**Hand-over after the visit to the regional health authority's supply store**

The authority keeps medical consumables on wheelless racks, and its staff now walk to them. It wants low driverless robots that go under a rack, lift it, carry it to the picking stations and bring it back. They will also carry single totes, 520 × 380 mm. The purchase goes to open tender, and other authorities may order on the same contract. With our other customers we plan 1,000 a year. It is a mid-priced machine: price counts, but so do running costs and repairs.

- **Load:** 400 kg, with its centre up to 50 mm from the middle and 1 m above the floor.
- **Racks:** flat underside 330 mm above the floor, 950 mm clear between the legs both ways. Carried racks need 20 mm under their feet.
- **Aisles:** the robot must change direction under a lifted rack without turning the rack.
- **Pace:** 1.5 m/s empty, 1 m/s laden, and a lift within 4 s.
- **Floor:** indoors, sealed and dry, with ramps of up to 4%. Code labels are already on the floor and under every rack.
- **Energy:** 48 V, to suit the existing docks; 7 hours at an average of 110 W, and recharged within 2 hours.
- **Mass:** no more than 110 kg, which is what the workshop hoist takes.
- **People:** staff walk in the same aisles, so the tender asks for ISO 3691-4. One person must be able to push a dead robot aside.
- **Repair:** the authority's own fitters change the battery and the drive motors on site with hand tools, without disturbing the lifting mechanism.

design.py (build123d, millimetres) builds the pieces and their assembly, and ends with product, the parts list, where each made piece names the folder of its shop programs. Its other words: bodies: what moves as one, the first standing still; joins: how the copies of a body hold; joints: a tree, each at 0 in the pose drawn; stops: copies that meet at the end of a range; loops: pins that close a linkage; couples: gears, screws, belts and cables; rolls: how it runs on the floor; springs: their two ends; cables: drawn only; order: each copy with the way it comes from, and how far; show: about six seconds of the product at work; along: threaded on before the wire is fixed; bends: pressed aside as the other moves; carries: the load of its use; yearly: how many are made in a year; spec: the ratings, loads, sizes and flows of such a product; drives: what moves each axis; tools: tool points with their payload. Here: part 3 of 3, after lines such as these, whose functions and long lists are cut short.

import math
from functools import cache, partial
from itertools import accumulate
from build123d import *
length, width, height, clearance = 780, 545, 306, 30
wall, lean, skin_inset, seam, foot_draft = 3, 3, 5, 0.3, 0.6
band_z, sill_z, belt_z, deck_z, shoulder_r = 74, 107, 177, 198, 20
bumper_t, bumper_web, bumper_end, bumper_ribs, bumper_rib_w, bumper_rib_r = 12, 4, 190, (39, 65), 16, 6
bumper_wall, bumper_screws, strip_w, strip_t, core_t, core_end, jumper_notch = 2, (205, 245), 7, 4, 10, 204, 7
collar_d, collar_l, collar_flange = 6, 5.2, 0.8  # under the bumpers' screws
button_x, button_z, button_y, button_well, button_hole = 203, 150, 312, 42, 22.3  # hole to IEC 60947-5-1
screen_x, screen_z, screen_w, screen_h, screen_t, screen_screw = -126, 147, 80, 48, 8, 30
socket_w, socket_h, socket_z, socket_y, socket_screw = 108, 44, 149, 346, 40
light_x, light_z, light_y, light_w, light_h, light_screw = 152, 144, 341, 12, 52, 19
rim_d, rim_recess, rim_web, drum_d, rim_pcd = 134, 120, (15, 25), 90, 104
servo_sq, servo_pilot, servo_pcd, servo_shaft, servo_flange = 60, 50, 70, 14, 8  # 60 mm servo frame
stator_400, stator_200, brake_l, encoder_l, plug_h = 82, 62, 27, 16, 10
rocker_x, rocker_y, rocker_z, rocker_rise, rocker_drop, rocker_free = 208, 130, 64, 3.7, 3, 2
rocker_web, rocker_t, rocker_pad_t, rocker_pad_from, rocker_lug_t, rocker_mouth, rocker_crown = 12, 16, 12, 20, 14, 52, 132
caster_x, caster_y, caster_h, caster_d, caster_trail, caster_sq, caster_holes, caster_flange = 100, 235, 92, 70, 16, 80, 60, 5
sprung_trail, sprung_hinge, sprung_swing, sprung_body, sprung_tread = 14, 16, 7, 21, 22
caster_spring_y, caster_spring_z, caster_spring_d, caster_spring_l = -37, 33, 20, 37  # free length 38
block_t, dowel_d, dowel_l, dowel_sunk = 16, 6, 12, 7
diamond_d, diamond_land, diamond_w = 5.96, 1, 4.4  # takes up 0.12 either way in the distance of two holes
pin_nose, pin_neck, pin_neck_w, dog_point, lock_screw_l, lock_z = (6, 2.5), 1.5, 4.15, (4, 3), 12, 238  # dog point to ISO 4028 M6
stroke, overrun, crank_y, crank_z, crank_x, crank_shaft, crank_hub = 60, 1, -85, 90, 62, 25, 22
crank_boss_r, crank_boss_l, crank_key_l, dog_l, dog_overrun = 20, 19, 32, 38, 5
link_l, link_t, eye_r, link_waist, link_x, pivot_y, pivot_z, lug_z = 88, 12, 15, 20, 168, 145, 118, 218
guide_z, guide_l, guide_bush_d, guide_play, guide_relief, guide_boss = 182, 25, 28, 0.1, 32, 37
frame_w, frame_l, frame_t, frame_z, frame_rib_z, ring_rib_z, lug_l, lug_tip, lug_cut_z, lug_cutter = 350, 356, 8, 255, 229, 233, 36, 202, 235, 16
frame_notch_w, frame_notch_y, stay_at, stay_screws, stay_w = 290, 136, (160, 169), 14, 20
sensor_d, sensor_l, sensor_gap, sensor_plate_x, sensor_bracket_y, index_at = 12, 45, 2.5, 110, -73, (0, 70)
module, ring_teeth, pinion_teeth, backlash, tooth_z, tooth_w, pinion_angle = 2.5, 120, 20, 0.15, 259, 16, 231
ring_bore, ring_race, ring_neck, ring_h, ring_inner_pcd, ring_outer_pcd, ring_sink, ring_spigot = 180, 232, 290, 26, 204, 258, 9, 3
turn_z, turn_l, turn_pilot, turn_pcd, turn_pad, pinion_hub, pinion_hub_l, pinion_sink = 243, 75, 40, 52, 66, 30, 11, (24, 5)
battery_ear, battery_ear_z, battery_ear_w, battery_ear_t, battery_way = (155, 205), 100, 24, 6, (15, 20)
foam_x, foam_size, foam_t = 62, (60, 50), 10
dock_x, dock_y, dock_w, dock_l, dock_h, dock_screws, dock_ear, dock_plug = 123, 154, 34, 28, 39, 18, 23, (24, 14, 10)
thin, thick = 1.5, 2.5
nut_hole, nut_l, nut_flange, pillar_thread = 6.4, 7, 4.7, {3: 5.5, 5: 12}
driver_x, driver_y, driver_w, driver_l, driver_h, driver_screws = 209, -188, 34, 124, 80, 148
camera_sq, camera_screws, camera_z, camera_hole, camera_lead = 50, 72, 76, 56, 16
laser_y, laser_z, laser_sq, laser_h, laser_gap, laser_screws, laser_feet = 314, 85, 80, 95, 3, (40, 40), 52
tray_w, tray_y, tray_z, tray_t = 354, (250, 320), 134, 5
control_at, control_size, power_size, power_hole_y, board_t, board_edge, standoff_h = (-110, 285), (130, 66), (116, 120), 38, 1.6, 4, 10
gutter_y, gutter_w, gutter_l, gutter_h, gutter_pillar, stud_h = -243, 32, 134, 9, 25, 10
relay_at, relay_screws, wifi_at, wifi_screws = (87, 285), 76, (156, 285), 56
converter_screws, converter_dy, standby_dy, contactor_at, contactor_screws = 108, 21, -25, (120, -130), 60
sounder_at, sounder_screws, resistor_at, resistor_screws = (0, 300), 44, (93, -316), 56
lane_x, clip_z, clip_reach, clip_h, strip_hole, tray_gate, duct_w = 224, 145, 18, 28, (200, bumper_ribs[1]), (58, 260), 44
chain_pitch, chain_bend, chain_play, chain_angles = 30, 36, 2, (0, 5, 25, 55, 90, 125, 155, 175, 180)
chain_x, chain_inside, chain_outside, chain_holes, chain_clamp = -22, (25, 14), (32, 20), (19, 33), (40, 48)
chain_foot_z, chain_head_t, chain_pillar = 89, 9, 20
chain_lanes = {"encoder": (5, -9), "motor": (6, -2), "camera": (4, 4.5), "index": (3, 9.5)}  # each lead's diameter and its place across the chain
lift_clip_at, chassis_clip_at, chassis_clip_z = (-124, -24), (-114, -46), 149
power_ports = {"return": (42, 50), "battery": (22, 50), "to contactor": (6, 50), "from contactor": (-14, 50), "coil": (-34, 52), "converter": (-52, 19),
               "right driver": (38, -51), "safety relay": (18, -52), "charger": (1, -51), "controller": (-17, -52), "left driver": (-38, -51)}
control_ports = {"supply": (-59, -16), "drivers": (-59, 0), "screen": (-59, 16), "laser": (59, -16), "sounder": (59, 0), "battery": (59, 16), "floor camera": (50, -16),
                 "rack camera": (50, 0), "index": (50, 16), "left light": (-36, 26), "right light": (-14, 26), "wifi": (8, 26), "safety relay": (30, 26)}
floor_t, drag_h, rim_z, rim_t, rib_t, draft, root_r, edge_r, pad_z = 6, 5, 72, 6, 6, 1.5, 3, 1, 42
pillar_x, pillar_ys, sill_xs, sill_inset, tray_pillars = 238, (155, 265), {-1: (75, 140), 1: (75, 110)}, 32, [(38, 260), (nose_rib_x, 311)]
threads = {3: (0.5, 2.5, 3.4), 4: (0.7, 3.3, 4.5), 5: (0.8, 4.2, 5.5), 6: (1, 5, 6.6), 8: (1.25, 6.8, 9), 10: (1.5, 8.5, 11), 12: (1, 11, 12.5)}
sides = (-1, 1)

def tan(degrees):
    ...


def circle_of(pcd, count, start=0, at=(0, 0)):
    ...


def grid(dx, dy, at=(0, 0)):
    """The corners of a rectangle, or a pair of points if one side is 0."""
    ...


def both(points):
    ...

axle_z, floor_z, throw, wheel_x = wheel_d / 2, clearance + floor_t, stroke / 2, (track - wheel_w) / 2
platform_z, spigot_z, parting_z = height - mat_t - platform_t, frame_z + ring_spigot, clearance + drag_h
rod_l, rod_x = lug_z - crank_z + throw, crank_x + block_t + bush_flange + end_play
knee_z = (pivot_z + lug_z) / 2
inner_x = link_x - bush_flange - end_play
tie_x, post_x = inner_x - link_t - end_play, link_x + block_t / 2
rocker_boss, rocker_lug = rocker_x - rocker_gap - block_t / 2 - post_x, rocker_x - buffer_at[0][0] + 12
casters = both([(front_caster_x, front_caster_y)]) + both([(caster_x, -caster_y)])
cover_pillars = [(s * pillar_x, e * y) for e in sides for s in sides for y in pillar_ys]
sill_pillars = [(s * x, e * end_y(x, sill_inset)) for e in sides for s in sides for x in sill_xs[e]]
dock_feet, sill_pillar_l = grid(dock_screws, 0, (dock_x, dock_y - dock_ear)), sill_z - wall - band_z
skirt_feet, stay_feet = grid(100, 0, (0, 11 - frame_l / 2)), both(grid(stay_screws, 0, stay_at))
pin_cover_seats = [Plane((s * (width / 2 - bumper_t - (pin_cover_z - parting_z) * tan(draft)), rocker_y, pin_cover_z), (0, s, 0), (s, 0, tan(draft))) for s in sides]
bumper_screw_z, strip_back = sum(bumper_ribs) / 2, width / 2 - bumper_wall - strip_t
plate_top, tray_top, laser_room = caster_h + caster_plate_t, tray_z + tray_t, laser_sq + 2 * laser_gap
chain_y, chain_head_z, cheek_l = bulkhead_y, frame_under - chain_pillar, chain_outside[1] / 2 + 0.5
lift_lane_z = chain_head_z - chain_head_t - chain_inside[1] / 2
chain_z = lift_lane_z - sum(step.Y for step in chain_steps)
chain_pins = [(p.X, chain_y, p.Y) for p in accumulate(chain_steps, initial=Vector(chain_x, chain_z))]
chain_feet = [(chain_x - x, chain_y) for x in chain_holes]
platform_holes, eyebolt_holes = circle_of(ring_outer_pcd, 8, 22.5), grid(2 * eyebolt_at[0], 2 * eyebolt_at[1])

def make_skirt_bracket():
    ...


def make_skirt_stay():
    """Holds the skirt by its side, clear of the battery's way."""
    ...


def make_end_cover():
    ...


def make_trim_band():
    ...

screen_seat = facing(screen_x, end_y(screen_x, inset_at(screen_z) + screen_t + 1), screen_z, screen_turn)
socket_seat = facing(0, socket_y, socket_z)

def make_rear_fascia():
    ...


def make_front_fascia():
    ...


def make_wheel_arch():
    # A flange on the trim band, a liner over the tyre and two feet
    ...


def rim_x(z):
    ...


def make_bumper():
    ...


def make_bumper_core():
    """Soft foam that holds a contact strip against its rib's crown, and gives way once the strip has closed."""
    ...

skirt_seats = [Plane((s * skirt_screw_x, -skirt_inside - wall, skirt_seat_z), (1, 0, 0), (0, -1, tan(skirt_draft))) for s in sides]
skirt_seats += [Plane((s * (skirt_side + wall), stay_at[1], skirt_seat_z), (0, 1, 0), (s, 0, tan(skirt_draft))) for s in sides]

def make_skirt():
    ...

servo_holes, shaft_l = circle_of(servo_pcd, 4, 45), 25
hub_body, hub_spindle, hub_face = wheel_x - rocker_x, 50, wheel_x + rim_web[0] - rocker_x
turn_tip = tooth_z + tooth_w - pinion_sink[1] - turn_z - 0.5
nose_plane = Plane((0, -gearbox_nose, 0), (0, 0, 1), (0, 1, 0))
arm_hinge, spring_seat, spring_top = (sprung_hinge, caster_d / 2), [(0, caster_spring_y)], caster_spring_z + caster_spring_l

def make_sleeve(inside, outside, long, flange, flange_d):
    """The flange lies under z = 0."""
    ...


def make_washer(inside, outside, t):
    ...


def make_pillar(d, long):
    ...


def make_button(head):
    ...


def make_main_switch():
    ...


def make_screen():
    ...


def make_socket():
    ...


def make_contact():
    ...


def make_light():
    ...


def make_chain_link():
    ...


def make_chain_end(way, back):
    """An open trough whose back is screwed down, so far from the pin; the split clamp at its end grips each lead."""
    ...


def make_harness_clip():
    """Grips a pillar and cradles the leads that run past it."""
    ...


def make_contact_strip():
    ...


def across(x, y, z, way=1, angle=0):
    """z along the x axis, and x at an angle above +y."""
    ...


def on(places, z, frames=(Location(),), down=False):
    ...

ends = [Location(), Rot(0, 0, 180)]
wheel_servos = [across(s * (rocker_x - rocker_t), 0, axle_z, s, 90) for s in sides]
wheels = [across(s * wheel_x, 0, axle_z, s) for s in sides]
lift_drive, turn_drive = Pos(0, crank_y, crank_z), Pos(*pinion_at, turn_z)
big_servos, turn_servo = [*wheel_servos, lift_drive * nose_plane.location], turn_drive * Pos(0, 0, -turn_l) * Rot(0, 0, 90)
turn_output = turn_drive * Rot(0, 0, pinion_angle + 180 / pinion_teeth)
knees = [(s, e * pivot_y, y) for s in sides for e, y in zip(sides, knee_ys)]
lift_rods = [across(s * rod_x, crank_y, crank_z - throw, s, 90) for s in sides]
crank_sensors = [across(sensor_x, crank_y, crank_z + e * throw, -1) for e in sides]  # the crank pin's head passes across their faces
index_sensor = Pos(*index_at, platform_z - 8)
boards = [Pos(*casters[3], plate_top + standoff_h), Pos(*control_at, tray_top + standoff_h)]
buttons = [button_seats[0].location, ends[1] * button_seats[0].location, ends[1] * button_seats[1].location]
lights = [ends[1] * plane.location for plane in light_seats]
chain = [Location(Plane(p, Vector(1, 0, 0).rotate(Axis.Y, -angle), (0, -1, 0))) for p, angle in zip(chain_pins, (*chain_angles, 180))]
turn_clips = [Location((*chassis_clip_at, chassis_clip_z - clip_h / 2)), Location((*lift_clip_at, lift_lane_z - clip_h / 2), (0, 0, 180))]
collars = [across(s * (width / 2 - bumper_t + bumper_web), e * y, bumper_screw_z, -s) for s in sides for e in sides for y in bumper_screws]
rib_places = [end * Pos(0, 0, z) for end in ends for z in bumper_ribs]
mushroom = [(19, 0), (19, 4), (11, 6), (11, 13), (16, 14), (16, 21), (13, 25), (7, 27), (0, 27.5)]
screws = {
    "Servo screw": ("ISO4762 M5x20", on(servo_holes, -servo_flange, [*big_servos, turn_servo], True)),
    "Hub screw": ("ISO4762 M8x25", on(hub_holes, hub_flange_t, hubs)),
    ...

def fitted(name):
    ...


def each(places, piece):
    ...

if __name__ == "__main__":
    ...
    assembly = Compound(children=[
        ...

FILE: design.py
        Location((0, skirt_feet[0][1], frame_z), (0, 0, -90)) * make_skirt_bracket(),  # Skirt bracket-1
        *each([Pos(*at, frame_z) * end for at, end in zip(both([stay_at]), ends[::-1])], make_skirt_stay()),  # Skirt stay
        *each([plane.offset(-wall - thick).location for plane in skirt_seats], make_sleeve(5, nut_hole + 0.06, nut_l, nut_flange, 9)),  # Skirt nut
        Location() * make_skirt(),  # Skirt-1
        *each(on(cover_pillars + [chassis_clip_at], band_z), make_pillar(5, belt_z - wall - band_z)),  # Cover pillar
        *each(on(sill_pillars, band_z), make_pillar(5, sill_pillar_l)),  # Sill pillar
        *each(on(grid(0, 2 * pillar_ys[0], (pillar_x, 0)), clip_z, ends) + turn_clips, make_harness_clip()),  # Harness clip
        chain[0] * make_chain_end(-1, chain_z - chain_foot_z),  # Chain foot-1
        *each(chain[:-1], make_chain_link()),  # Chain link
        chain[-1] * make_chain_end(1, chain_head_z - lift_lane_z),  # Chain head-1
        *each(on(chain_feet, chain_head_z), make_pillar(5, chain_pillar)),  # Chain pillar
        *each(ends, make_wheel_arch()),  # Wheel arch
        *each(rib_places, make_contact_strip()),  # Contact strip
        *each(on([(0, 0)], -core_t / 2, rib_places), make_bumper_core()),  # Bumper core
        *each(ends, make_bumper()),  # Bumper
        *each(collars, make_sleeve(4.3, collar_d, collar_l, collar_flange, 8.6)),  # Bumper collar
        *each([across(rim_x(z) - rim_t - 0.5, y, z) for y, z in both([strip_hole])], make_sleeve(3.1, 4.7, 7, 1.5, 8)),  # Grommet
        *each(ends, make_trim_band()),  # Trim band
        ends[0] * make_rear_fascia(),  # Rear fascia-1
        ends[1] * make_front_fascia(),  # Front fascia-1
        *each(ends, make_end_cover()),  # End cover
        *each(buttons[:2], make_button(mushroom)),  # Stop button
        buttons[2] * make_main_switch(),  # Main switch-1
        *each(on([(0, 0)], -wall - 5, buttons), make_washer(22, 29, 5)),  # Button ring
        screen_seat.location * make_screen(),  # Screen-1
        socket_seat.location * make_socket(),  # Charging socket-1
        *each(on(grid(30, 0), 0, [socket_seat.location]), make_contact()),  # Charging contact
        *each(lights, make_light()),  # Status light
        *fitted("Servo screw"),  # Servo screw
        *fitted("Hub screw"),  # Hub screw
        *fitted("Rim screw"),  # Rim screw
        *fitted("Caster screw"),  # Caster screw
        *fitted("Rocker block screw"),  # Rocker block screw
        *fitted("Pin cover screw"),  # Pin cover screw
        *fitted("Caster plate screw"),  # Caster plate screw
        *fitted("Lift reducer screw"),  # Lift reducer screw
        *fitted("Crank set screw"),  # Crank set screw
        *fitted("Clamp screw"),  # Clamp screw
        *fitted("Beam screw"),  # Beam screw
        *fitted("Post screw"),  # Post screw
        *fitted("Stop screw"),  # Stop screw
        *fitted("Ring screw"),  # Ring screw
        *fitted("Turn reducer screw"),  # Turn reducer screw
        *fitted("Pinion screw"),  # Pinion screw
        *fitted("Frame screw"),  # Frame screw
        *fitted("Skirt screw"),  # Skirt screw
        *fitted("Platform screw"),  # Platform screw
        *fitted("Index screw"),  # Index screw
        *fitted("Unit screw"),  # Unit screw
        *fitted("Battery screw"),  # Battery screw
        *fitted("Bracket screw"),  # Bracket screw
        *fitted("Tray screw"),  # Tray screw
        *fitted("Chain screw"),  # Chain screw
        *fitted("Chain head screw"),  # Chain head screw
        *fitted("Laser screw"),  # Laser screw
        *fitted("Board screw"),  # Board screw
        *fitted("Module screw"),  # Module screw
        *fitted("Panel screw"),  # Panel screw
        *fitted("Arch screw"),  # Arch screw
        *fitted("Bumper screw"),  # Bumper screw
        *fitted("Sill screw"),  # Sill screw
        *fitted("Cover screw"),  # Cover screw
    ])

# ---------------------------------------------------------------- the product


def n(name, first=1, last=None):
    return [f"{name}-{k}" for k in range(first, (last or first) + 1)]


def lot(name, k, count):
    """The k-th set of so many copies."""
    return n(name, (k - 1) * count + 1, k * count)


def one(k, *names):
    return [f"{name}-{k}" for name in names]


def made(material, finish, *names):
    return {name: {"folder": name.lower().replace(" ", "_"), "material": material, "finish": finish} for name in names}


def bought(name, finish, grams, material="mild steel S235", **more):
    return {"bought": name, "finish": finish, "grams": grams, "material": material, **more}


def thread(d, z0, z1, at=((0, 0),), male=False, pitch=None, plane=Plane.XY):
    return [{"male": male, "d": d, "pitch": pitch or threads[d][0], "from": list(plane.from_local_coords((*p, z0))), "to": list(plane.from_local_coords((*p, z1)))} for p in at]


def pillar(d, long):
    return bought(f"hexagon spacer M{d} x {long}, male and female", "zinc steel", round(long * d * d / 58), threads=thread(d, 0, -d - 3, male=True) + thread(d, long, long - pillar_thread[d]))


alloy, black = "aluminium 6061-T6", "#1b1c1f paint"
servo_400 = "brushless servo motor 60 mm, 48 V 400 W 1.27 N m (3.8 peak) 3000 rpm, with 24 V brake and 2500-line encoder"
servo_200 = "brushless servo motor 60 mm, 48 V 200 W 0.64 N m (1.9 peak) 3000 rpm, with 24 V brake and 2500-line encoder"
hub_reducer = "planetary wheel hub reducer 12:1, with mounting flange, seat for a 60 mm servo, preloaded bearing pair and lip seal"
lift_reducer = "right-angle planetary reducer 150:1, 200 N m rated and 400 peak, sealed, with through shaft 25"
turn_reducer = "planetary reducer 60 mm 20:1, sealed, shaft 14"
slewing_ring = "four-point ball slewing ring 180 x 305 x 30, sealed, 120 teeth of module 2.5"
caster = "twin-wheel swivel castor 70 mm, 200 kg, polyurethane"
sprung_caster = "spring-loaded twin-wheel swivel castor 70 x 22, 300 kg, polyurethane, with die spring ISO 10243 20 x 10, free length 38, 177 N/mm"
socket = "charging socket 60 V 25 A with floating contacts and brass inserts"
cable_chain = "cable chain 14 x 25, pitch 30, bend radius 48, with end brackets and strain-relief clamps"
button_thread = thread(22, 0, -14, male=True, pitch=1)

pieces = {
    **made("aluminium A356", black, "Chassis", "Lift frame"),
    **made("ductile iron", "dark grey paint", "Left rocker", "Right rocker"),
    **made("steel C45", "zinc steel", "Rocker stand", "Rocker block", "Pivot block", "Left crank", "Right crank"),
    **made("steel C45", "blackened steel", "Rocker pin", "Link pin", "Frame pin"),
    **made("alloy steel 42CrMo4", "blackened steel", "Pinion"),
    **made("hardened shaft steel", "steel", "Knee shaft", "Guide post"),
    **made("structural steel S355", "blackened steel", "Rim"),
    **made("structural steel S355", "zinc steel", "Lift link", "Lift rod", "Tie rod", "Side beam"),
    **made("steel DC01", "zinc steel", "Drip gutter", "Laser bracket", "Sensor bracket", "Skirt bracket", "Skirt stay"),
    **made("steel DC01", black, "Pin cover"),
    **made(alloy, "aluminium", "Caster plate", "Nose tray"),
    **made(alloy, black, "Platform"),
    **made("acetal (POM)", "white plastic", "Stop sleeve"),
    **made("TPU", "black rubber", "Tyre"),
    **made("rubber NBR", "#3a3e48 plastic", "Mat", "Mat plug"),
    **made("rubber EPDM", "black rubber", "Bumper"),
    **made("foam", "black rubber", "Bumper core"),
    **made("PC-ABS", "#1e2023 plastic", "End cover"),
    **made("ABS", "#141517 plastic", "Skirt", "Wheel arch"),
    **made("ABS", "#dd4f2e plastic", "Trim band"),
    **made("PC", "#0c0e12 plastic", "Rear fascia", "Front fascia"),
    **made("FR4", "green plastic", "Power board", "Controller board"),
    "Servo stator": bought(servo_400, black, 950, alloy),
    "Servo rotor": bought(servo_400, "steel", 400),
    "Servo brake": bought(servo_400, "dark grey paint", 400),
    "Servo encoder": bought(servo_400, "black plastic", 60, alloy),
    "Turn stator": bought(servo_200, black, 650, alloy),
    "Turn rotor": bought(servo_200, "steel", 300),
    "Turn brake": bought(servo_200, "dark grey paint", 400),
    "Turn encoder": bought(servo_200, "black plastic", 60, alloy),
    "Hub reducer housing": bought(hub_reducer, "blackened steel", 2000, threads=thread(5, -rocker_t, 14 - rocker_t, servo_holes)),
    "Hub reducer input": bought(hub_reducer, "steel", 150),
    "Hub reducer drum": bought(hub_reducer, "blackened steel", 1200, threads=thread(6, hub_face, hub_face - 13, circle_of(rim_pcd, 8))),
    "Lift reducer housing": bought(lift_reducer, "aluminium", 3900, alloy, threads=thread(5, 0, 14, servo_holes, plane=nose_plane)),
    "Lift reducer input": bought(lift_reducer, "steel", 200),
    "Lift reducer shaft": bought(lift_reducer, "steel", 800, "alloy steel 42CrMo4"),
    "Turn reducer housing": bought(turn_reducer, "aluminium", 850, alloy, threads=thread(5, -turn_l, 14 - turn_l, servo_holes) + thread(5, 0, -11, circle_of(turn_pcd, 4, 45))),
    "Turn reducer input": bought(turn_reducer, "steel", 120),
    "Turn reducer shaft": bought(turn_reducer, "steel", 90, threads=thread(5, turn_tip, turn_tip - 13)),
    "Slewing ring inner": bought(slewing_ring, "steel", 3100, "bearing steel 100Cr6"),
    "Slewing ring gear": bought(slewing_ring, "steel", 5100, "bearing steel 100Cr6", threads=thread(8, ring_h, ring_h - 20, platform_holes)),
    "Caster head": bought(caster, "zinc steel", 380),
    "Caster fork": bought(caster, "zinc steel", 240),
    "Caster wheels": bought(caster, "dark grey plastic", 280, "PA6"),
    "Rear caster head": bought(sprung_caster, "zinc steel", 380),
    "Rear caster fork": bought(sprung_caster, "zinc steel", 290),
    "Rear caster arm": bought(sprung_caster, "zinc steel", 120),
    "Rear caster spring": bought(sprung_caster, "yellow paint", 36, "spring steel"),
    "Rear caster wheels": bought(sprung_caster, "dark grey plastic", 410, "PA6"),
    "Rocker bush": bought("flanged dry bush ISO 3547 20 x 23 x 11.5, PTFE-lined", "bronze", 13, "phosphor bronze"),
    "Link bush": bought("flanged dry bush ISO 3547 16 x 18 x 12, PTFE-lined", "bronze", 6, "phosphor bronze"),
    "Guide bush": bought("dry bush ISO 3547 25 x 28 x 25, PTFE-lined", "bronze", 24, "phosphor bronze"),
    "Link clip": {"bought": "DIN6799 12"},
    "Dowel": {"bought": f"ISO2338 {dowel_d}x{dowel_l}"},
    "Diamond pin": bought(f"diamond locating pin, shank {dowel_d} m6 x {dowel_sunk}, head {diamond_d} x {dowel_l - dowel_sunk}, hardened", "steel", 2, "bearing steel 100Cr6"),
    "Crank key": bought("parallel key DIN 6885 B 8 x 7 x 32", "steel", 14, "steel C45"),
    "Pinion key": bought("parallel key DIN 6885 B 5 x 5 x 18", "steel", 4, "steel C45"),
    "Pin lock screw": bought("set screw with dog point ISO 4028 M6 x 12", "blackened steel", 2, threads=thread(6, 0, dog_point[1] - lock_screw_l, male=True)),
    "Post washer": bought("hardened washer DIN 6340 10.5 x 28 x 4", "blackened steel", 16, "steel C45"),
    "Stop washer": bought("large washer 8.4 x 30 x 2", "zinc steel", 10),
    "Pinion washer": bought("large washer 5.3 x 20 x 1.5", "zinc steel", 3),
    "Buffer": bought("rubber buffer 25 x 15, 70 Shore A, with M6 stud", "black rubber", 18, "rubber NR", threads=thread(6, 0, -10, male=True)),
    "Standoff": pillar(3, standoff_h),
    "Gutter pillar": pillar(3, gutter_pillar),
    "Tray pillar": pillar(5, tray_z - band_z),
    "Cover pillar": pillar(5, belt_z - wall - band_z),
    "Sill pillar": pillar(5, sill_pillar_l),
    "Chain pillar": pillar(5, chain_pillar),
    "Battery": bought("LiFePO4 battery pack 48 V 20 Ah, 60 A peak, of 15 cells 40135, with handle, two ears, protection board (BMS), 80 A fuse, thermistor and an isolator worked by a remote contact",
                      "#2a3f66 paint", 9000, alloy),
    "Battery socket": bought("floating blind-mate battery connector 60 V 75 A, two poles and four signal contacts", "black plastic", 60, "PBT-GF30"),
    "Standby battery": bought("standby battery 24 V 0.6 Ah, LiFePO4, with its own charger, protection board, thermistor and fuse", "dark grey plastic", 190, "ABS"),
    "Servo driver": bought("two-axis servo driver 48 V, 2 x 12 A (35 A peak), CANopen, with two-channel safe torque off, brake chopper, looped-through encoder and limit sensor sockets, and brake outputs with a supply and a release input of their own", "aluminium", 480, alloy),
    "Brake resistor": bought("aluminium-housed braking resistor 3 ohm 50 W, 1200 J a pulse", "aluminium", 50, alloy),
    "Contactor": bought("DC contactor 60 V 100 A with mirror contact, coil 24 V", "black plastic", 200, "PBT-GF30"),
    "Converter": bought("DC-DC converter 48 V to 24 V 5 A", "aluminium", 220, alloy),
    "Sounder": bought("sounder 24 V 0.5 W", "black plastic", 20, "ABS"),
    "Safety relay": bought("configurable safety relay 24 V 2 W, with inputs for stop buttons, contact strips, scanner, lift sensors and feedback, and timed and complementary outputs", "yellow plastic", 140, "PA6"),
    "WiFi client": bought("Wi-Fi client module 24 V 2 W", "aluminium", 60, alloy, threads=thread(6, 14, 7, grid(0, 36), pitch=0.75)),
    "Antenna": bought("stub antenna 2.4 and 5 GHz", "black plastic", 6, "ABS", threads=thread(6, 0, -6, male=True, pitch=0.75)),
    "Laser scanner": bought("safety laser scanner 80 x 80 x 95 to IEC 61496 type 3, with a protective field of 3 m or more, two safe outputs, two encoder inputs and complementary field inputs, 24 V 6 W",
                            "#23262b plastic", 800, "PC", threads=thread(5, 0, 10, grid(*laser_screws))),
    "Code camera": bought("code-reading camera with LED ring and window, 24 V 3 W", "dark grey paint", 90, alloy),
    "Position sensor": bought("inductive sensor M12 x 1, flush, 4 mm range, PNP, 24 V", "nickel", 25, "brass C360", threads=thread(sensor_d, -sensor_l, 0, male=True)),
    "Sensor nut": bought("sensor lock nut M12 x 1", "nickel", 4, "brass C360", threads=thread(sensor_d, 4, 0)),
    "Stop button": bought("emergency stop button 22 mm, three break contacts", "#c8281e plastic", 40, "PA6", threads=button_thread),
    "Main switch": bought("key switch 22 mm, brake release - off - on - reset, sprung back from brake release and from reset, three make contacts", "black plastic", 60, "PA6", threads=button_thread),
    "Button ring": bought("locking ring M22 x 1", "black plastic", 2, "PA6", threads=thread(22, 5, 0, pitch=1)),
    "Screen": bought("serial touchscreen display 3.2 inch, 24 V 1 W, with brass inserts", "#6aa6f2 plastic", 60, "PC", threads=thread(3, 0, 6, grid(2 * screen_screw, 0))),
    "Charging socket": bought(socket, "#202226 plastic", 50, "PA6-GF30", threads=thread(3, 0, 6, grid(2 * socket_screw, 0))),
    "Charging contact": bought(socket, "nickel", 5, "copper"),
    "Status light": bought("LED status light bar with diffuser and brass inserts, 24 V 0.5 W", "#2fae6a plastic", 8, "PC", threads=thread(3, 0, 6, grid(0, 2 * light_screw))),
    "Contact strip": bought("safety contact strip switch 7 x 4, self-adhesive", "black rubber", 25, "TPE"),
    "Chain foot": bought(cable_chain, "black plastic", 20, "PA6-GF30"),
    "Chain link": bought(cable_chain, "black plastic", 9, "PA6-GF30"),
    "Chain head": bought(cable_chain, "black plastic", 25, "PA6-GF30", threads=thread(5, chain_head_z - lift_lane_z, chain_inside[1] / 2, [(x, 0) for x in chain_holes], plane=Plane.XZ)),
    "Harness clip": bought("harness clip for 8 mm hexagon spacers", "black plastic", 2, "PA6"),
    "Foam pad": bought(f"self-adhesive EPDM foam pad {foam_size[0]} x {foam_size[1]} x {foam_t}", "black rubber", 4, "foam"),
    "Bumper collar": bought("flanged steel spacer 4.3 x 6 x 5.2", "blackened steel", 1),
    "Grommet": bought("push-in grommet 3 x 4.5", "black rubber", 0.2, "rubber EPDM"),
    "Skirt nut": bought("knurled press-in nut M5 for 2.5 sheet", "zinc steel", 2, threads=thread(5, nut_l - nut_flange, -nut_flange)),
    "Tote": bought("stacking tote 520 x 380 x 210", "#2069e4 plastic", 1700, "PP", prop=True),
    **{name: {"bought": standard} for name, (standard, _) in screws.items()},
}
for name in ("Bumper screw", "Cover screw", "Rim screw", "Platform screw", "Pin cover screw"):
    pieces[name]["finish"] = "blackened steel"
pieces["Skirt screw"]["finish"] = "zinc steel"

hands = {1: "left", 2: "right"}
X, Y, Z = [1, 0, 0], [0, 1, 0], [0, 0, 1]
BACK, DOWN = [0, -1, 0], [0, 0, -1]


def hinge(name, parent, at, axis=X, **more):
    return {"name": name, "type": "hinge", "on": parent, "moves": name, "at": list(at), "axis": axis, **more}


def pinned(a, b, at):
    return {"between": [a, b], "at": list(at), "axis": X}


bodies = {
    "chassis": ["Chassis-1"],
    "lift crank": [*one(1, "Lift reducer shaft", "Left crank", "Right crank"), *n("Crank key", 1, 2), *n("Crank set screw", 1, 2), *n("Link pin", 5, 6), *n("Link clip", 5, 6)],
    "lift rotor": ["Servo rotor-3", "Lift reducer input-1"],
    "knee frame": [*n("Knee shaft", 1, 2), *n("Tie rod", 1, 2), *n("Clamp screw", 1, 4), *n("Link clip", 7, 10)],
    "lift": [*one(1, "Lift frame", "Slewing ring inner", "Turn reducer housing", "Turn stator", "Turn brake", "Turn encoder", "Skirt"), "Code camera-2", "Position sensor-3", "Sensor nut-5",
             *n("Guide bush", 1, 2), *n("Frame pin", 1, 6), *n("Pin lock screw", 1, 6), *n("Ring screw", 1, 12), *n("Turn reducer screw", 1, 4), *lot("Servo screw", 4, 4),
             "Skirt bracket-1", *n("Skirt stay", 1, 2), *n("Frame screw", 1, 8), *n("Skirt screw", 1, 4), *n("Skirt nut", 1, 4),
             "Chain head-1", *n("Chain pillar", 1, 2), *n("Chain head screw", 1, 2), "Tray pillar-5", "Harness clip-6"],
    "turntable": [*one(1, "Platform", "Slewing ring gear", "Mat", "Tote", "Index screw"), *n("Platform screw", 1, 8), *n("Mat plug", 1, 12)],
    "pinion": one(1, "Pinion", "Turn reducer shaft", "Pinion key", "Pinion washer", "Pinion screw"),
    "turn rotor": one(1, "Turn rotor", "Turn reducer input"),
}
joints = [
    hinge("lift crank", "chassis", lift_drive.position, range=[-dog_overrun, 180 + dog_overrun]),
    hinge("lift rotor", "chassis", big_servos[2].position, Y),
    # The cranks' dead centres end the stroke; the sleeves and washers on the posts stand one overrun beyond them, and hold the frame while its pins are out
    {"name": "lift", "type": "slide", "on": "chassis", "moves": "lift", "at": [post_x, 0, guide_z], "axis": Z, "range": [0, stroke]},
    hinge("turntable", "lift", (0, 0, tooth_z), Z),
    hinge("pinion", "lift", turn_drive.position, Z),
    hinge("turn rotor", "lift", turn_servo.position, Z),
]
couples = [
    {"follows": "lift rotor", "drive": "lift crank", "ratio": 150, "between": one(1, "Lift reducer input", "Lift reducer shaft"), "unit": True},
    {"follows": "pinion", "drive": "turntable", "ratio": -ring_teeth / pinion_teeth, "between": one(1, "Pinion", "Slewing ring gear")},
    {"follows": "turn rotor", "drive": "pinion", "ratio": 20, "between": one(1, "Turn reducer input", "Turn reducer shaft"), "unit": True},
]
drives = [
    {"joint": "lift crank", "by": one(3, "Servo stator", "Servo rotor"), "rated": 150, "peak": 300, "speed": 120, "brake": True},
    {"joint": "turntable", "by": one(1, "Turn stator", "Turn rotor"), "rated": 60, "peak": 180, "speed": 90, "brake": True},
]
stops = [{"joint": "lift crank", "at": angle, "between": one(1, "Right crank", "Chassis")} for angle in joints[0]["range"]]
loops = []
for (k, hand), s in zip(hands.items(), sides):
    rocker, wheel, rotor, push_rod, casting = f"{hand} rocker", f"{hand} wheel", f"{hand} wheel rotor", f"{hand} lift rod", f"{hand.title()} rocker-1"
    bodies[rocker] = [casting, *one(k, "Servo stator", "Servo brake", "Servo encoder", "Hub reducer housing", "Caster head"),
                      *lot("Rocker bush", k, 2), *lot("Servo screw", k, 4), *lot("Hub screw", k, 4), *lot("Caster screw", k, 4)]
    bodies[wheel] = [*one(k, "Tyre", "Rim", "Hub reducer drum"), *lot("Rim screw", k, 8)]
    bodies[rotor] = one(k, "Servo rotor", "Hub reducer input")
    bodies[push_rod] = [f"Lift rod-{k}", *lot("Link bush", 8 + k, 2)]
    joints += [
        # The floor moves and holds a rocker, through its wheel and its caster
        hinge(rocker, "chassis", (s * (rocker_x - rocker_boss / 2), rocker_y, rocker_z), range=[-rocker_rise, rocker_drop], holds_by="load"),
        hinge(wheel, rocker, wheels[k - 1].position),
        hinge(rotor, rocker, wheel_servos[k - 1].position),
        hinge(push_rod, "lift crank", lift_rods[k - 1].position),
    ]
    loops.append(pinned(push_rod, "lift", (s * rod_x, crank_y, lug_z)))
    stops += [{"joint": rocker, "at": angle, "between": [casting, buffer]} for angle, buffer in zip((rocker_drop, -rocker_rise), lot("Buffer", k, 2))]
    couples.append({"follows": rotor, "drive": wheel, "ratio": -12, "between": one(k, "Hub reducer input", "Hub reducer drum"), "unit": True})
    drives.append({"joint": wheel, "by": one(k, "Servo stator", "Servo rotor"), "rated": 13.7, "peak": 41, "speed": 1500, "brake": True})  # 1.96 m/s at rated speed
for k, (s, y, knee_y) in enumerate(knees, 1):
    lower, upper = f"lower link {k}", f"upper link {k}"
    bodies[lower], bodies[upper] = ([f"Lift link-{j}", *lot("Link bush", j, 2)] for j in (k, k + 4))
    joints.append(hinge(lower, "chassis", (s * inner_x, y, pivot_z)))
    if k == 1:
        joints.append(hinge("knee frame", lower, (s * inner_x, knee_y, knee_z)))
    else:
        loops.append(pinned(lower, "knee frame", (s * inner_x, knee_y, knee_z)))
    joints.append(hinge(upper, "knee frame", (s * link_x, knee_y, knee_z)))
    loops.append(pinned(upper, "lift", (s * link_x, y, lug_z)))
for (k, hand), (x, y) in zip(hands.items(), casters):
    swivel, roller = f"caster swivel {k}", f"caster wheels {k}"
    bodies[swivel], bodies[roller] = n("Caster fork", k), n("Caster wheels", k)
    joints += [hinge(swivel, f"{hand} rocker", (x, y, caster_d + 8), Z), hinge(roller, swivel, (x, y - caster_trail, caster_d / 2))]
# Each rear caster yields from 310 N on, at 550 N/mm for 3.7 mm, so that both bear on a twisted floor; the empty robot stands on their stops
springs = []
for k, (x, y) in zip(hands, casters[2:]):
    swivel, arm, roller = (f"caster {name} {k + 2}" for name in ("swivel", "arm", "wheels"))
    bodies[swivel], bodies[arm], bodies[roller] = one(k, "Rear caster fork", "Rear caster spring"), n("Rear caster arm", k), n("Rear caster wheels", k)
    joints += [hinge(swivel, "chassis", (x, y, caster_d + 8), Z), hinge(arm, swivel, (x, y + sprung_hinge, caster_d / 2), range=[-sprung_swing, 0]),
               hinge(roller, arm, (x, y - sprung_trail, caster_d / 2))]
    stops += [{"joint": arm, "at": angle, "between": one(k, "Rear caster arm", "Rear caster fork")} for angle in (-sprung_swing, 0)]
    springs.append({"copy": f"Rear caster spring-{k}", "from": [swivel, [x, y + caster_spring_y, spring_top]], "to": [arm, [x, y + caster_spring_y, caster_spring_z]]})
chain_bodies = ["chassis", *(f"chain link {k}" for k in range(1, len(chain))), "lift"]
for k, (before, angle) in enumerate(zip((0, *chain_angles), chain_angles), 1):
    bodies[chain_bodies[k]] = n("Chain link", k)
    joints.append(hinge(chain_bodies[k], chain_bodies[k - 1], chain_pins[k - 1], BACK, range=[before - angle - chain_play, before - angle + chain_bend], limp=True))
loops.append({"between": chain_bodies[-2:], "at": list(chain_pins[-1]), "axis": BACK})

joins = [
    *([bush, f"Lift link-{k}", "press"] for k in range(1, 9) for bush in lot("Link bush", k, 2)),
    *([bush, f"Lift rod-{k}", "press"] for k in hands for bush in lot("Link bush", 8 + k, 2)),
    *([bush, f"{hand.title()} rocker-1", "press"] for k, hand in hands.items() for bush in lot("Rocker bush", k, 2)),
    *([bush, "Lift frame-1", "press"] for bush in n("Guide bush", 1, 2)),
    # m6 in H7 is a light drive fit, and the piece above traps each dowel
    *([dowel, piece, "press"] for dowel, piece in zip(["Diamond pin-1", *n("Dowel", 1, 13)], 8 * ["Chassis-1"] + n("Rocker stand", 1, 2) + n("Pivot block", 1, 4))),
    *([*one(k, "Link clip", "Link pin"), "snap"] for k in range(1, 7)),
    *([f"Link clip-{7 + k}", f"Knee shaft-{k % 2 + 1}", "snap"] for k in range(4)),
    *([tie, shaft, "clamp"] for tie in n("Tie rod", 1, 2) for shaft in n("Knee shaft", 1, 2)),
    *([*one(k, "Tyre", "Rim"), "overmould"] for k in hands),
    *([piece, "Chassis-1", "glue"] for piece in n("Bumper", 1, 2) + n("Bumper core", 1, 4) + n("Foam pad", 1, 2)),
    *([*one(k, "Contact strip", "Bumper core"), "glue"] for k in range(1, 5)),
    *([f"Harness clip-{k}", f"Cover pillar-{j}", "clamp"] for k, j in enumerate((3, 7, 5, 1, 9), 1)),
    ["Harness clip-6", "Tray pillar-5", "clamp"],
    *([nut, hanger, "press"] for nut, hanger in zip(n("Skirt nut", 1, 4), 2 * ["Skirt bracket-1"] + n("Skirt stay", 1, 2))),
    *([grommet, "Chassis-1", "press"] for grommet in n("Grommet", 1, 2)),
    ["Mat-1", "Platform-1", "glue"],
    *([disc, "Mat-1", "press"] for disc in n("Mat plug", 1, 12)),
    ["Tote-1", "Mat-1", "rests"],
]


def lead(d, colour, *route):
    """A cable through corners, each rounded to over three diameters; an axis is passed along its direction, and a name changes the body that carries it."""
    body, corners = "chassis", []
    for item in route:
        if isinstance(item, str):
            body = item
        else:
            corners.append((body, item.position, item.direction) if isinstance(item, Axis) else (body, Vector(item), None))
    ways = [(b[1] - a[1]).normalized() for a, b in zip(corners, corners[1:])]
    through = [(*corners[0][:2], ways[0])]
    for (body, p, heading), a, b in zip(corners[1:], ways, ways[1:]):
        back = 3.1 * d * tan(a.get_angle(b) / 2)
        through += [(body, p - a * back, a), (body, p + b * back, b)][: 1 + (back > 0.01)] if heading is None else [(body, p, heading)]
    through.append((*corners[-1][:2], ways[-1]))
    return {"d": d, "finish": f"{colour} plastic", "through": [[body, [round(v, 2) for v in p], [round(v, 4) for v in way]] for body, p, way in through]}


def twin(*route):
    """A red and a black core side by side."""
    return [lead(1.6, colour, *(Vector(p) + (s, 0, s * (k < len(route) - 1)) for k, p in enumerate(route))) for colour, s in zip(("red", "black"), sides)]


def rise(x, y, z, top):
    return [(x, y, z), (x, y, top)]


def power(port, top):
    return rise(*(boards[0] * Pos(*power_ports[port], board_t)).position, top)


def stud(port, top):
    return rise(*(boards[0] * Pos(*power_ports[port], board_t + stud_h)).position, top)


def control(port, top):
    return rise(*(boards[1] * Pos(*control_ports[port], board_t)).position, top)[::-1]


def relay(dx, dy, top):
    return rise(relay_at[0] + dx, relay_at[1] + dy, tray_top + 23, top)[::-1]


def driver_top(s, dy, top):
    return rise(s * (driver_x + 6), driver_y + dy, pad_z + driver_h, top)[::-1]


def driver_end(s, dx, y, z):
    return [(s * (driver_x + dx), y, z), (s * (driver_x + dx), driver_y + math.copysign(driver_l / 2 + 5, y - driver_y), z)]


def plug(servo_place, long, encoder, out):
    z = -long - (brake_l + encoder_l / 2 if encoder else brake_l / 2)
    return [(servo_place * Pos(servo_sq / 2 + plug_h + x, 0, z)).position for x in (0, out)]


def wall_run(s, z):
    return [(s * lane_x, e * 240, z) for e in sides]


def tail_of(place, *depths):
    return [(place * Pos(0, 0, -z)).position for z in depths]


def through_chain(name, lift_x, chassis_x):
    """In at the clamp under the lift frame, round the cable chain and out at the clamp on the chassis, from one corner to the other."""
    y = chain_y + chain_lanes[name][1]
    links = [item for body, place in zip(chain_bodies[-2:0:-1], chain[-2::-1]) for item in (body, Axis((place * Pos(chain_pitch / 2, 0, chain_y - y)).position, -place.x_axis.direction))]
    clamp_x = chain_x - chain_clamp[0]
    return [(lift_x, y, lift_lane_z), Axis((clamp_x, y, lift_lane_z), X), *links, "chassis", Axis((clamp_x, y, chain_z), (-1, 0, 0)), (chassis_x, y, chain_z)]


def over_wheel_servo(name, lift_x, x):
    """A turntable servo lead, from the clip under the lift frame to the clip on the chassis."""
    return [*through_chain(name, lift_x, x), (x, chain_y + chain_lanes[name][1], chassis_clip_z), (x, -70, chassis_clip_z)]


def tray_gap(x, z, top):
    return rise(x, tray_gate[1] - 5, z, top)


def under_battery(x, y, top):
    """Along the duct in the floor, and up behind the nose tray."""
    return [(x, y, floor_z + 3), *tray_gap(x, floor_z + 3, top)]


def scanner(x, top):
    return [(x, laser_y - laser_sq / 2, laser_z + 20), *tray_gap(x, laser_z + 20, top)]


def contact(k, dx, dy, depth):
    return tail_of(buttons[k] * Pos(dx, dy), 32, depth)


def strip_lead(e, top):
    y, z = e * strip_hole[0], strip_hole[1]
    return [(strip_back, y, z), *rise(pillar_x + 2, y, z, top)]


def strip_jumper(e):
    return [(x, e * (bumper_end + jumper_notch / 2), z) for z, way in zip(bumper_ribs, sides) for x in (strip_back - 5.1, strip_back)[::way]]


def dock(dx, z, y):
    return [(dock_x + dx, dock_y - dock_l / 2, z), (dock_x + dx, y, z)]


def contactor(dx, dy, top):
    return rise(contactor_at[0] + dx, contactor_at[1] + dy, pad_z + 56, top)[::-1]


# Rails:
#   48 V battery rail, 25 A (60 A for seconds), 10 mm2 on studs: battery with its 80 A fuse - contactor and power board. The main switch works the battery's isolator.
#   Charging socket, 12 A: fuse F3 15 A and blocking diodes, which keep the contacts dead and need no supply, so a flat battery charges.
#   48 V drive rail: contactor - power board - a 30 A fuse and an XT60 plug for each driver, 2 x 4 mm2. Relay K1 precharges it for half a second before the contactor closes.
#   Each driver's chopper dumps into its own brake resistor above 58 V, when the battery is full or cut off.
#   24 V, 2.4 A: fuse F2 - converter - fuse F4 3 A - controller board and safety relay. 3.3 V, 0.3 A: on the controller board.
# Left driver: left wheel and turntable servos. Right driver: right wheel and lift servos, and both crank sensors.
#   Each servo has an orange lead for its phases and its 24 V brake, and a green one for its encoder.
#   The purple leads are the controller's CAN bus to the battery and the drivers; they also bring the drivers 24 V, 0.2 A, for their logic alone.
# Controller board: both cameras, laser, screen, Wi-Fi client, index sensor, sounder and both lights, each on its own keyed plug with 24 V and return.
#   Four chain-grade leads reach the lift frame through the cable chain, clamped at both its ends: the turntable servo's two, the rack camera's and the index sensor's.
#   They flex only in the chain, at a radius of 48 or more, 8 diameters of the thickest.
# Laser: it picks its own protective field from the measured speed; the controller only reads its scan. Each wheel's encoder is looped through its driver to one of the
#   scanner's encoder inputs (green leads), and the safety relay tells it on a 24 V complementary pair whether the lift is down, from both crank sensors.
#   Its safe outputs also open if the pair or the encoders disagree, or above 2 m/s lowered, 1.2 m/s raised, or 0.1 m/s in reverse; raised, they open at any reversing.
#   Raised, its field is 3 m deep at full speed and 1.2 m wide, but from 65 degrees outward it ends short of the rack's own front legs.
# Safety relay, yellow leads. In: both stop buttons, each bumper's two contact strips, the laser's two safe outputs, both crank sensors, the reset contact and the contactor's mirror contact.
#   Out: K1, the contactor's coil, and to both drivers two lines that choose the stop ramp, two safe-torque-off channels and the only running supply of the four brakes, 24 V 1.2 A.
#   A button or the laser starts a ramp on the motors: 1.2 m/s2 lowered (1.6 m), 0.3 m/s2 raised (2.4 m). Lowered, a bumper starts the hardest, 1.5 m/s2, which takes
#   160 N of the drives' 1090 and stops the robot from 0.1 m/s within the bumper's travel; raised, it starts the raised ramp. At standstill, or whatever the drivers do
#   after 2.1 s lowered (0.2 s for the tail's bumper) or 4.2 s raised, the relay cuts torque and brake supply, so the brakes only hold.
#   Buttons and bumpers then also drop the contactor and need the reset; after a laser stop the robot goes on by itself once the field has been clear for 2 s.
# Brake release, blue leads, 24 V 0.6 A: standby battery - third contact of the tail's stop button - key switch - third contact of the nose's stop button - the drivers'
#   release inputs, which open the wheel brakes only. The key must be held against its spring; let go, or with either button struck, the brakes close.
#   The converter keeps the standby battery charged.
cables = [
    *(lead(7, colour, *dock(dx, 70, 104), (dock_x + dx, 44, 156), (dock_x + dx, 10, 156), *stud(port, 156)[::-1]) for colour, dx, port in (("red", -5, "battery"), ("black", 5, "return"))),
    *(lead(7, "red", *stud(port, 148), *contactor(dx, 0, 148)) for port, dx in (("to contactor", 10), ("from contactor", -10))),
    lead(3, "grey", *power("coil", 128), *contactor(-14, 12, 128)),
    lead(7, "red", *power("right driver", 160), *driver_top(1, -55, 160)),
    lead(7, "red", *power("left driver", 160), (-150, -270, 160), *driver_top(-1, -55, 160)),
    *(lead(4, "black", *rise(s * resistor_at[0], resistor_at[1], pad_z + 20, 82), *driver_end(s, -5, -300, 82)) for s in sides),
    lead(5, "black", *power("converter", 146), *rise(-70, -214, plate_top + 24, 146)[::-1]),
    lead(3, "black", (-52, -214, 120), (-40, -214, 120), (-40, -260, 120), (-52, -260, 120)),
    lead(3, "blue", (-148, -248, 128), (-170, -248, 128), *contact(0, 6, -4, 58)[::-1]),
    lead(3, "blue", *contact(0, -6, -4, 44), (-231, -256, 140), (-231, -196, 140), (-lane_x, -170, 150), (-lane_x, 236, 150), *contact(2, 6, -2, 48)[::-1]),
    lead(3, "blue", *contact(2, 0, -6, 38), (-button_x, 244, 134), (button_x, 244, 134), *contact(1, 0, -6, 38)[::-1]),
    lead(3, "blue", *contact(1, -6, -2, 44), (lane_x, 240, 162), (lane_x, -170, 162), *driver_top(1, -8, 162)),
    lead(3, "blue", *driver_top(1, -19, 189)[::-1], (190, -252, 189), (-190, -252, 189), *driver_top(-1, -19, 189)),
    lead(6, "red", *tail_of(socket_seat.location, 10, 29), (45, -317, 178), *power("charger", 178)[::-1]),
    lead(4, "black", *power("controller", 169), (-186, -272, 169), *wall_run(-1, 169), (-212, 258, 169), *control("supply", 169)),
    lead(4, "black", *power("safety relay", 169), (190, -272, 169), *wall_run(1, 169), (200, 259, 175), *relay(26, -26, 175)),
    *(lead(6, "orange", f"{hands[k]} rocker", *plug(wheel_servos[k - 1], stator_400, False, 22), (s * 160, -20, 126), "chassis", (s * 164, -86, 114), *driver_end(s, 5, -86, 114)) for k, s in zip(hands, sides)),
    *(lead(5, "green", f"{hands[k]} rocker", *plug(wheel_servos[k - 1], stator_400, True, 18), (s * 102, -22, 133), (s * 153, -36, 116), "chassis", (s * 160, -96, 102), *driver_end(s, -5, -96, 102)) for k, s in zip(hands, sides)),
    lead(6, "orange", *plug(big_servos[2], stator_400, False, 20), (170, -298, 150), *driver_end(1, -5, -288, 112)),
    lead(5, "green", *plug(big_servos[2], stator_400, True, 17), (165, -310, 140), *driver_end(1, 5, -298, 100)),
    lead(6, "orange", "lift", *plug(turn_servo, stator_200, False, 21), (-110, -75, lift_lane_z), *over_wheel_servo("motor", -110, -136), (-140, -87, 84), *driver_end(-1, 5, -87, 84)),
    lead(5, "green", "lift", *plug(turn_servo, stator_200, True, 30), (-102, -66, lift_lane_z), *over_wheel_servo("encoder", -102, -128), (-130, -96, 70), *driver_end(-1, -5, -96, 70)),
    lead(3, "grey", *tail_of(crank_sensors[0], sensor_l, sensor_l + 11), (162, -102, 72), *driver_end(1, -5, -102, 72)),
    lead(3, "grey", *tail_of(crank_sensors[1], sensor_l, sensor_l + 10), (152, -106, 82), *driver_end(1, 5, -106, 82)),
    lead(4, "purple", *driver_top(-1, 48, 163)[::-1], (-215, 236, 163), (-188, 262, 164), *control("drivers", 164)),
    lead(4, "purple", *driver_top(-1, -37, 176)[::-1], (-185, -256, 176), (185, -256, 176), *driver_top(1, -37, 176)),
    lead(4, "yellow", *driver_top(1, 48, 163)[::-1], (215, 225, 163), (190, 251, 189), (110, 251, 189), *relay(0, -24, 189)),
    lead(4, "yellow", *driver_top(-1, -28, 183)[::-1], (-185, -254, 183), (185, -254, 183), *driver_top(1, -28, 183)),
    lead(4, "grey", *tail_of(screen_seat.location, 8, 45), (-186, -276, 163), *wall_run(-1, 162), (-lane_x, 262, 162), (-214, 286, 174), *control("screen", 178)),
    lead(3, "yellow", *tail_of(buttons[0], 32, 48), (-lane_x, -240, 150), (-lane_x, -205, 150), (-215, -175, 169), (-215, 222, 169), (-190, 249, 188), (30, 249, 196), *relay(-24, -24, 196)),
    lead(3, "yellow", *tail_of(buttons[1], 32, 43), (button_x, 269, 174), *relay(26, -12, 174)),
    lead(3, "yellow", *tail_of(buttons[2], 32, 42), (-button_x, 270, 195), *relay(-24, -10, 195)),
    lead(3, "black", *dock(-13, 72, 110), (90, 80, 60), (-134, 80, 60), (-134, 80, 132), (-215, 80, 132), (-215, 120, 150), (-215, 236, 150), *contact(2, -6, -2, 48)[::-1]),
    *(lead(1.6, "yellow", *strip_jumper(e)) for e in sides),
    lead(3, "yellow", *strip_lead(-1, 135), (lane_x, -180, 150), (lane_x, 240, 150), (196, 254, 182), *relay(12, -26, 182)),
    lead(3, "yellow", *strip_lead(1, 140), (226, 252, 160), (200, 266, 181), *relay(12, -18, 181)),
    lead(4, "yellow", *scanner(19, 176), *relay(-28, -18, 176)),
    lead(4, "grey", *scanner(-19, 164), *control("laser", 164)),
    *(lead(4, "green", *driver_top(s, 57, 156)[::-1], (s * 215, 170, 156), (s * 219.5, 205, 156), (s * 219.5, 238, 130), (s * 190, 240, 130), (s * 60, 240, 130), (s * 25, 240, laser_z + 20), scanner(s * 25, 0)[0]) for s in sides),
    lead(4, "grey", *rise(0, 0, camera_z + 9, 114), (-48, 20, 114), (-48, 70, 114), (-20, 92, floor_z + 3), *under_battery(-12, 118, 170), *control("floor camera", 170)),
    lead(4, "grey", "lift", *rise(0, 0, spigot_z - 6, 228), (-14, 86, 228), (-95, 86, lift_lane_z), *through_chain("camera", -95, -95),
         (-95, 104, 66), (-36, 110, 62), *under_battery(-6, 126, 176), *control("rack camera", 176)),
    lead(3, "grey", "lift", *tail_of(index_sensor, sensor_l, 66), (-86, 78, lift_lane_z), *through_chain("index", -86, -86),
         (-86, 96, 66), (-34, 102, 62), *under_battery(0, 122, 183), *control("index", 183)),
    lead(3, "purple", *dock(-13, 60, 118), (36, 112, 60), *under_battery(6, 118, 189), *control("battery", 189)),
    lead(3, "grey", *rise(*sounder_at, pad_z + 20, 74), *tray_gap(12, 74, 169), *control("sounder", 169)),
    *twin(*tail_of(lights[1], 6, 16), (-light_x, light_y - 16, 170), *control("left light", 170)),
    *twin(*tail_of(lights[0], 6, 16), (light_x, light_y - 16, 188), (-100, light_y - 16, 188), *control("right light", 188)),
    lead(4, "grey", *rise(wifi_at[0], wifi_at[1] + 14, tray_top + 14, 183), (100, 318, 183), (-70, 318, 183), *control("wifi", 183)),
    lead(3, "grey", *relay(-24, 24, 184)[::-1], *control("safety relay", 184)),
]


def put(copies, way=Z, travel=40):
    return {"put": [copies] if isinstance(copies, str) else copies, "from": list(way), "travel": travel}


def slid(copy, *path):
    return {"put": [copy], "path": path}


def group(name, *steps):
    return {"group": name, "steps": list(steps)}


def servo(k):
    return one(k, "Servo stator", "Servo rotor", "Servo brake", "Servo encoder")


def bushed(piece, k, ways):
    return group(piece, put(piece), *(put(bush, (way, 0, 0), 15) for bush, way in zip(lot("Link bush", k, 2), ways)))


def rocker_steps(k, s):
    out, inward, name = (s, 0, 0), (-s, 0, 0), f"{hands[k]} rocker unit"
    return [
        group(f"stand {k}", put(f"Rocker stand-{k}"), put(f"Dowel-{7 + k}")),
        group(name, put(f"{hands[k].title()} rocker-1"), put(f"Rocker bush-{2 * k - 1}", out), put(f"Rocker bush-{2 * k}", inward),
              put(one(k, "Caster head", "Caster fork", "Caster wheels"), DOWN), put(lot("Caster screw", k, 4), DOWN)),
        put(f"@stand {k}", Z, 80), put(f"@{name}", Z, 150), put(f"Rocker block-{k}", Z, 100), put(lot("Rocker block screw", k, 4), Z, 80),
        group(f"rear caster {k}", put(f"Caster plate-{k}"), put([f"Rear caster {part}-{k}" for part in ("head", "fork", "arm", "spring", "wheels")], DOWN),
              put(lot("Caster screw", k + 2, 4)[1::2], DOWN),
              put(lot("Caster screw", k + 2, 4)[::2], DOWN) | {"aside": {f"Rear caster wheels-{k}": [0, 2 * sprung_trail, 0]}}),
        put(f"@rear caster {k}", Z, 120), put(lot("Caster plate screw", k, 4)),
        put(f"Rocker pin-{k}", out, 110), put(f"Pin lock screw-{6 + k}"),
        put(f"Pin cover-{k}", out), put(lot("Pin cover screw", k, 2), pin_cover_seats[k - 1].z_dir),
    ]


def wheel_steps(k, s):
    """Servo and reducer go in as one through the wheel arch, as they do when they are changed."""
    out, inward = (s, 0, 0), (-s, 0, 0)
    return [
        group(f"wheel drive {k}", put(one(k, "Hub reducer housing", "Hub reducer input", "Hub reducer drum")), put(servo(k), inward), put(lot("Servo screw", k, 4), inward, 130)),
        put(f"@wheel drive {k}", out, 220), put(lot("Hub screw", k, 4), out, 80),
        group(f"wheel {k}", put(f"Rim-{k}"), {"put": [f"Tyre-{k}"], "in_place": "poured"}),
        put(f"@wheel {k}", out), put(lot("Rim screw", k, 8), out),
    ]


def crank_steps(k, s):
    out = (s, 0, 0)
    return [bushed(f"Lift rod-{k}", 8 + k, (-s, -s)),
            group(f"crank {k}", put(f"{hands[k].title()} crank-1"), put(f"@Lift rod-{k}", out), put(f"Link pin-{4 + k}", out), put(f"Link clip-{4 + k}", DOWN))]

def knee_groups(k, s):
    return [bushed(f"Lift link-{k}", k, (s, s)), bushed(f"Lift link-{k + 4}", k + 4, (-s, s)),
            group(f"leg {k}", put(f"Pivot block-{k}"), put(f"Dowel-{9 + k}"), put(f"@Lift link-{k}", (-s, 0, 0)), put(f"Link pin-{k}", (-s, 0, 0)), put(f"Link clip-{k}"))]


legs = [(k, s) for k, (s, _, _) in enumerate(knees, 1)]
pairs = list(zip(hands, sides))
screen_way = screen_seat.z_dir
order = [
    put("Chassis-1"), put([*n("Dowel", 1, 7), "Diamond pin-1"]), put(n("Buffer", 1, 4)), *(slid(grommet, (-8, 0, 0), (0, 0, 60)) for grommet in n("Grommet", 1, 2)),
    *(step for k, s in pairs for step in rocker_steps(k, s) + crank_steps(k, s)),
    group("lift drive", put(one(1, "Lift reducer housing", "Lift reducer input", "Lift reducer shaft")), put(servo(3), BACK), put(lot("Servo screw", 3, 4), BACK, 130),
          put(n("Crank key", 1, 2), Y), *(put(f"@crank {k}", (s, 0, 0)) for k, s in pairs), put(n("Crank set screw", 1, 2), Y)),
    put("@lift drive", Z, 150), put(n("Lift reducer screw", 1, 4), Z, 120),
    group("crank sensors", put("Sensor bracket-1"), put(n("Position sensor", 1, 2), X), put(n("Sensor nut", 1, 2), X), put(n("Sensor nut", 3, 4), (-1, 0, 0))),
    put("@crank sensors", Z, 120), put(n("Bracket screw", 1, 2)),
    put([*n("Servo driver", 1, 2), *n("Brake resistor", 1, 2), *n("Foam pad", 1, 2), *one(1, "Contactor", "Sounder", "Code camera", "Converter", "Standby battery")], Z, 120),
    put("Battery socket-1"), put(n("Unit screw", 1, 16) + n("Module screw", 1, 4)),
    put(n("Standoff", 1, 6)), put("Power board-1"), put(n("Gutter pillar", 1, 2)), put("Drip gutter-1"), put(n("Board screw", 1, 6)),
    *(step for k, s in legs for step in knee_groups(k, s)),
    group("linkage", put("Tie rod-1"), put(n("Knee shaft", 1, 2), X, 60), put("Tie rod-2", X, 60), put(n("Clamp screw", 1, 4)[::2], BACK), put(n("Clamp screw", 1, 4)[1::2], Y),
          *(put(f"@leg {k}", (s, 0, 0)) for k, s in legs)),
    put("@linkage", Z, 150),  # dowels locate all four pivot blocks, and on them the side beams with their posts
    *(group(f"beam {k}", put(f"Side beam-{k}"), put(f"Guide post-{k}"), put(f"Post washer-{k}", DOWN), put(f"Post screw-{k}", DOWN), put(f"Stop sleeve-{k}", Z, 130)) for k in hands),
    *(slid(f"@beam {k}", (0, 0, dowel_l / 2 + 3), (26 * s, 0, 0), (0, 0, 100)) for k, s in pairs), put(n("Beam screw", 1, 8), Z, 70),
    *(step for k, s in legs for step in (put(f"@Lift link-{k + 4}", (s, 0, 0), 120), put(f"Link clip-{6 + k}", BACK))),
    put("Cover pillar-9"), put("Harness clip-5"), put("Chain foot-1"), put(n("Chain screw", 1, 2)),
    *({"put": [part], "in_place": "opened"} for part in [*n("Chain link", 1, len(chain_angles)), "Chain head-1"]), put(n("Chain pillar", 1, 2)),
    group("turn drive", put(one(1, "Turn reducer housing", "Turn reducer input", "Turn reducer shaft")), put(one(1, "Turn stator", "Turn rotor", "Turn brake", "Turn encoder"), DOWN),
          put(lot("Servo screw", 4, 4), DOWN, 110), put("Pinion key-1", turn_output.x_axis.direction)),
    group("skirt bracket", put("Skirt bracket-1"), put(n("Skirt nut", 1, 2), -skirt_seats[0].z_dir, 90)),
    *(group(f"skirt stay {k}", put(f"Skirt stay-{k}"), put(f"Skirt nut-{2 + k}", -skirt_seats[1 + k].z_dir, 60)) for k in hands),
    group("lift frame", put("Lift frame-1"), put(n("Guide bush", 1, 2), DOWN), put("@turn drive", DOWN), put(n("Turn reducer screw", 1, 4)),
          put("Code camera-2"), put("@skirt bracket"), *(put(f"@skirt stay {k}") for k in hands), put(n("Frame screw", 1, 8)), put("Position sensor-3"), put("Sensor nut-5"),
          put("Tray pillar-5", DOWN), put("Harness clip-6", DOWN)),
    # The frame rests on the stop sleeves while each link is swung up and pinned from outside; the pins are locked from above
    put("@lift frame", Z, 230), *(put([*lot("Frame pin", k, 2), f"Frame pin-{4 + k}"], (s, 0, 0), 200) for k, s in pairs), put(n("Pin lock screw", 1, 6)),
    put(n("Stop washer", 1, 2)), put(n("Stop screw", 1, 2) + n("Chain head screw", 1, 2)),
    put(one(1, "Slewing ring inner", "Slewing ring gear")), put(n("Ring screw", 1, 12)), put("Pinion-1"), put("Pinion washer-1"), put("Pinion screw-1"),
    *(step for k, s in pairs for step in wheel_steps(k, s)),
    group("laser", put("Laser bracket-1"), put("Laser scanner-1"), put(n("Laser screw", 1, 4), DOWN)), put("@laser", Z, 100), put(n("Bracket screw", 3, 4)),
    put(n("Tray pillar", 1, 4) + n("Cover pillar", 1, 8) + n("Sill pillar", 1, 8)), put(n("Harness clip", 1, 4)), put("Nose tray-1", Z, 60), put(n("Tray screw", 1, 4)),
    put([*n("Standoff", 7, 10), "Safety relay-1", "WiFi client-1"]), put("Controller board-1"), put(n("Board screw", 7, 10) + n("Module screw", 5, 8)), put(n("Antenna", 1, 2)),
    put(n("Wheel arch", 1, 2), Z, 110), put(n("Arch screw", 1, 4)),
    *(put(copies, (0, e, 0), 220) for k, e in pairs for copies in (lot("Bumper core", k, 2), lot("Contact strip", k, 2), f"Bumper-{k}")),
    *(put(lot(name, k, 4), (s, 0, 0)) for k, s in pairs for name in ("Bumper collar", "Bumper screw")),
    *(put(f"Trim band-{k}", (0, e, 0), 400) for k, e in pairs),
    group("tail panel", put("Rear fascia-1"), put("Stop button-1", BACK, 60), put("Button ring-1", Y), put("Screen-1", BACK), put(n("Panel screw", 1, 2), -screen_way),
          put(["Charging socket-1", *n("Charging contact", 1, 2)], BACK), put(n("Panel screw", 3, 4), Y)),
    group("nose panel", put("Front fascia-1"), put(["Stop button-2", "Main switch-1", *n("Status light", 1, 2)], Y, 60), put(n("Button ring", 2, 3) + n("Panel screw", 5, 8), BACK)),
    put("@tail panel", BACK, 100), put("@nose panel", Y, 100), put(n("Sill screw", 1, 8), Z, 90),
    *(slid(f"End cover-{k}", (0, 0, 25), (0, 400 * e, 0)) for k, e in pairs), put(n("Cover screw", 1, 8)),
    # The battery is lowered by its handle past the slewing ring, and set back into its pocket; only platform and skirt come off to change it
    slid("Battery-1", (0, 0, battery_way[1]), (0, battery_way[0], 0), (0, 0, 240)), put(n("Battery screw", 1, 2), Z, 190),
    put("Skirt-1", Z, 150), *(put(f"Skirt screw-{k}", plane.z_dir) for k, plane in enumerate(skirt_seats, 1)),
    group("platform", put("Platform-1"), put("Index screw-1", DOWN), put("Mat-1")), put("@platform"), put(n("Platform screw", 1, 8)),
    put(n("Mat plug", 1, 12)), put("Tote-1"),
]

payload = 400
product = {
    "name": "Under-ride warehouse lifting robot, 400 kg",
    "yearly": 1000,
    "pieces": pieces,
    "bodies": bodies,
    "joins": joins,
    "joints": joints,
    "loops": loops,
    "couples": couples,
    "stops": stops,
    "springs": springs,
    "bends": [[f"Buffer-{2 * k - 1}", f"{hand.title()} rocker-1"] for k, hand in hands.items()],
    "drives": drives,
    "rolls": {"along": Y, "wheels": [[f"{hand} wheel", f"Tyre-{k}"] for k, hand in hands.items()] + [[f"caster wheels {k}", *bodies[f"caster wheels {k}"]] for k in range(1, 5)]},
    "tools": [{"on": "Platform-1", "at": [0, 0, height], "payload_kg": payload}],
    "carries": [{"on": ["Platform-1"], "newtons": round(payload * 9.81)}],
    "cables": cables,
    "order": order,
    "show": [
        {"move": {"roll": 300}, "seconds": 1.2},
        {"move": {"lift crank": 180}, "seconds": 1.5},
        {"move": {"turntable": 90}, "seconds": 1.2},
        {"move": {"roll": 0, "turntable": 0}, "seconds": 1.4},
        {"move": {"lift crank": 0}, "seconds": 1.5},
    ],
    # Size and mass are the robot's own, without the tote
    "spec": {"size": [width, length, height], "grams": 105000, "volts": 48, "watts": 110, "run_hours": 7},
}
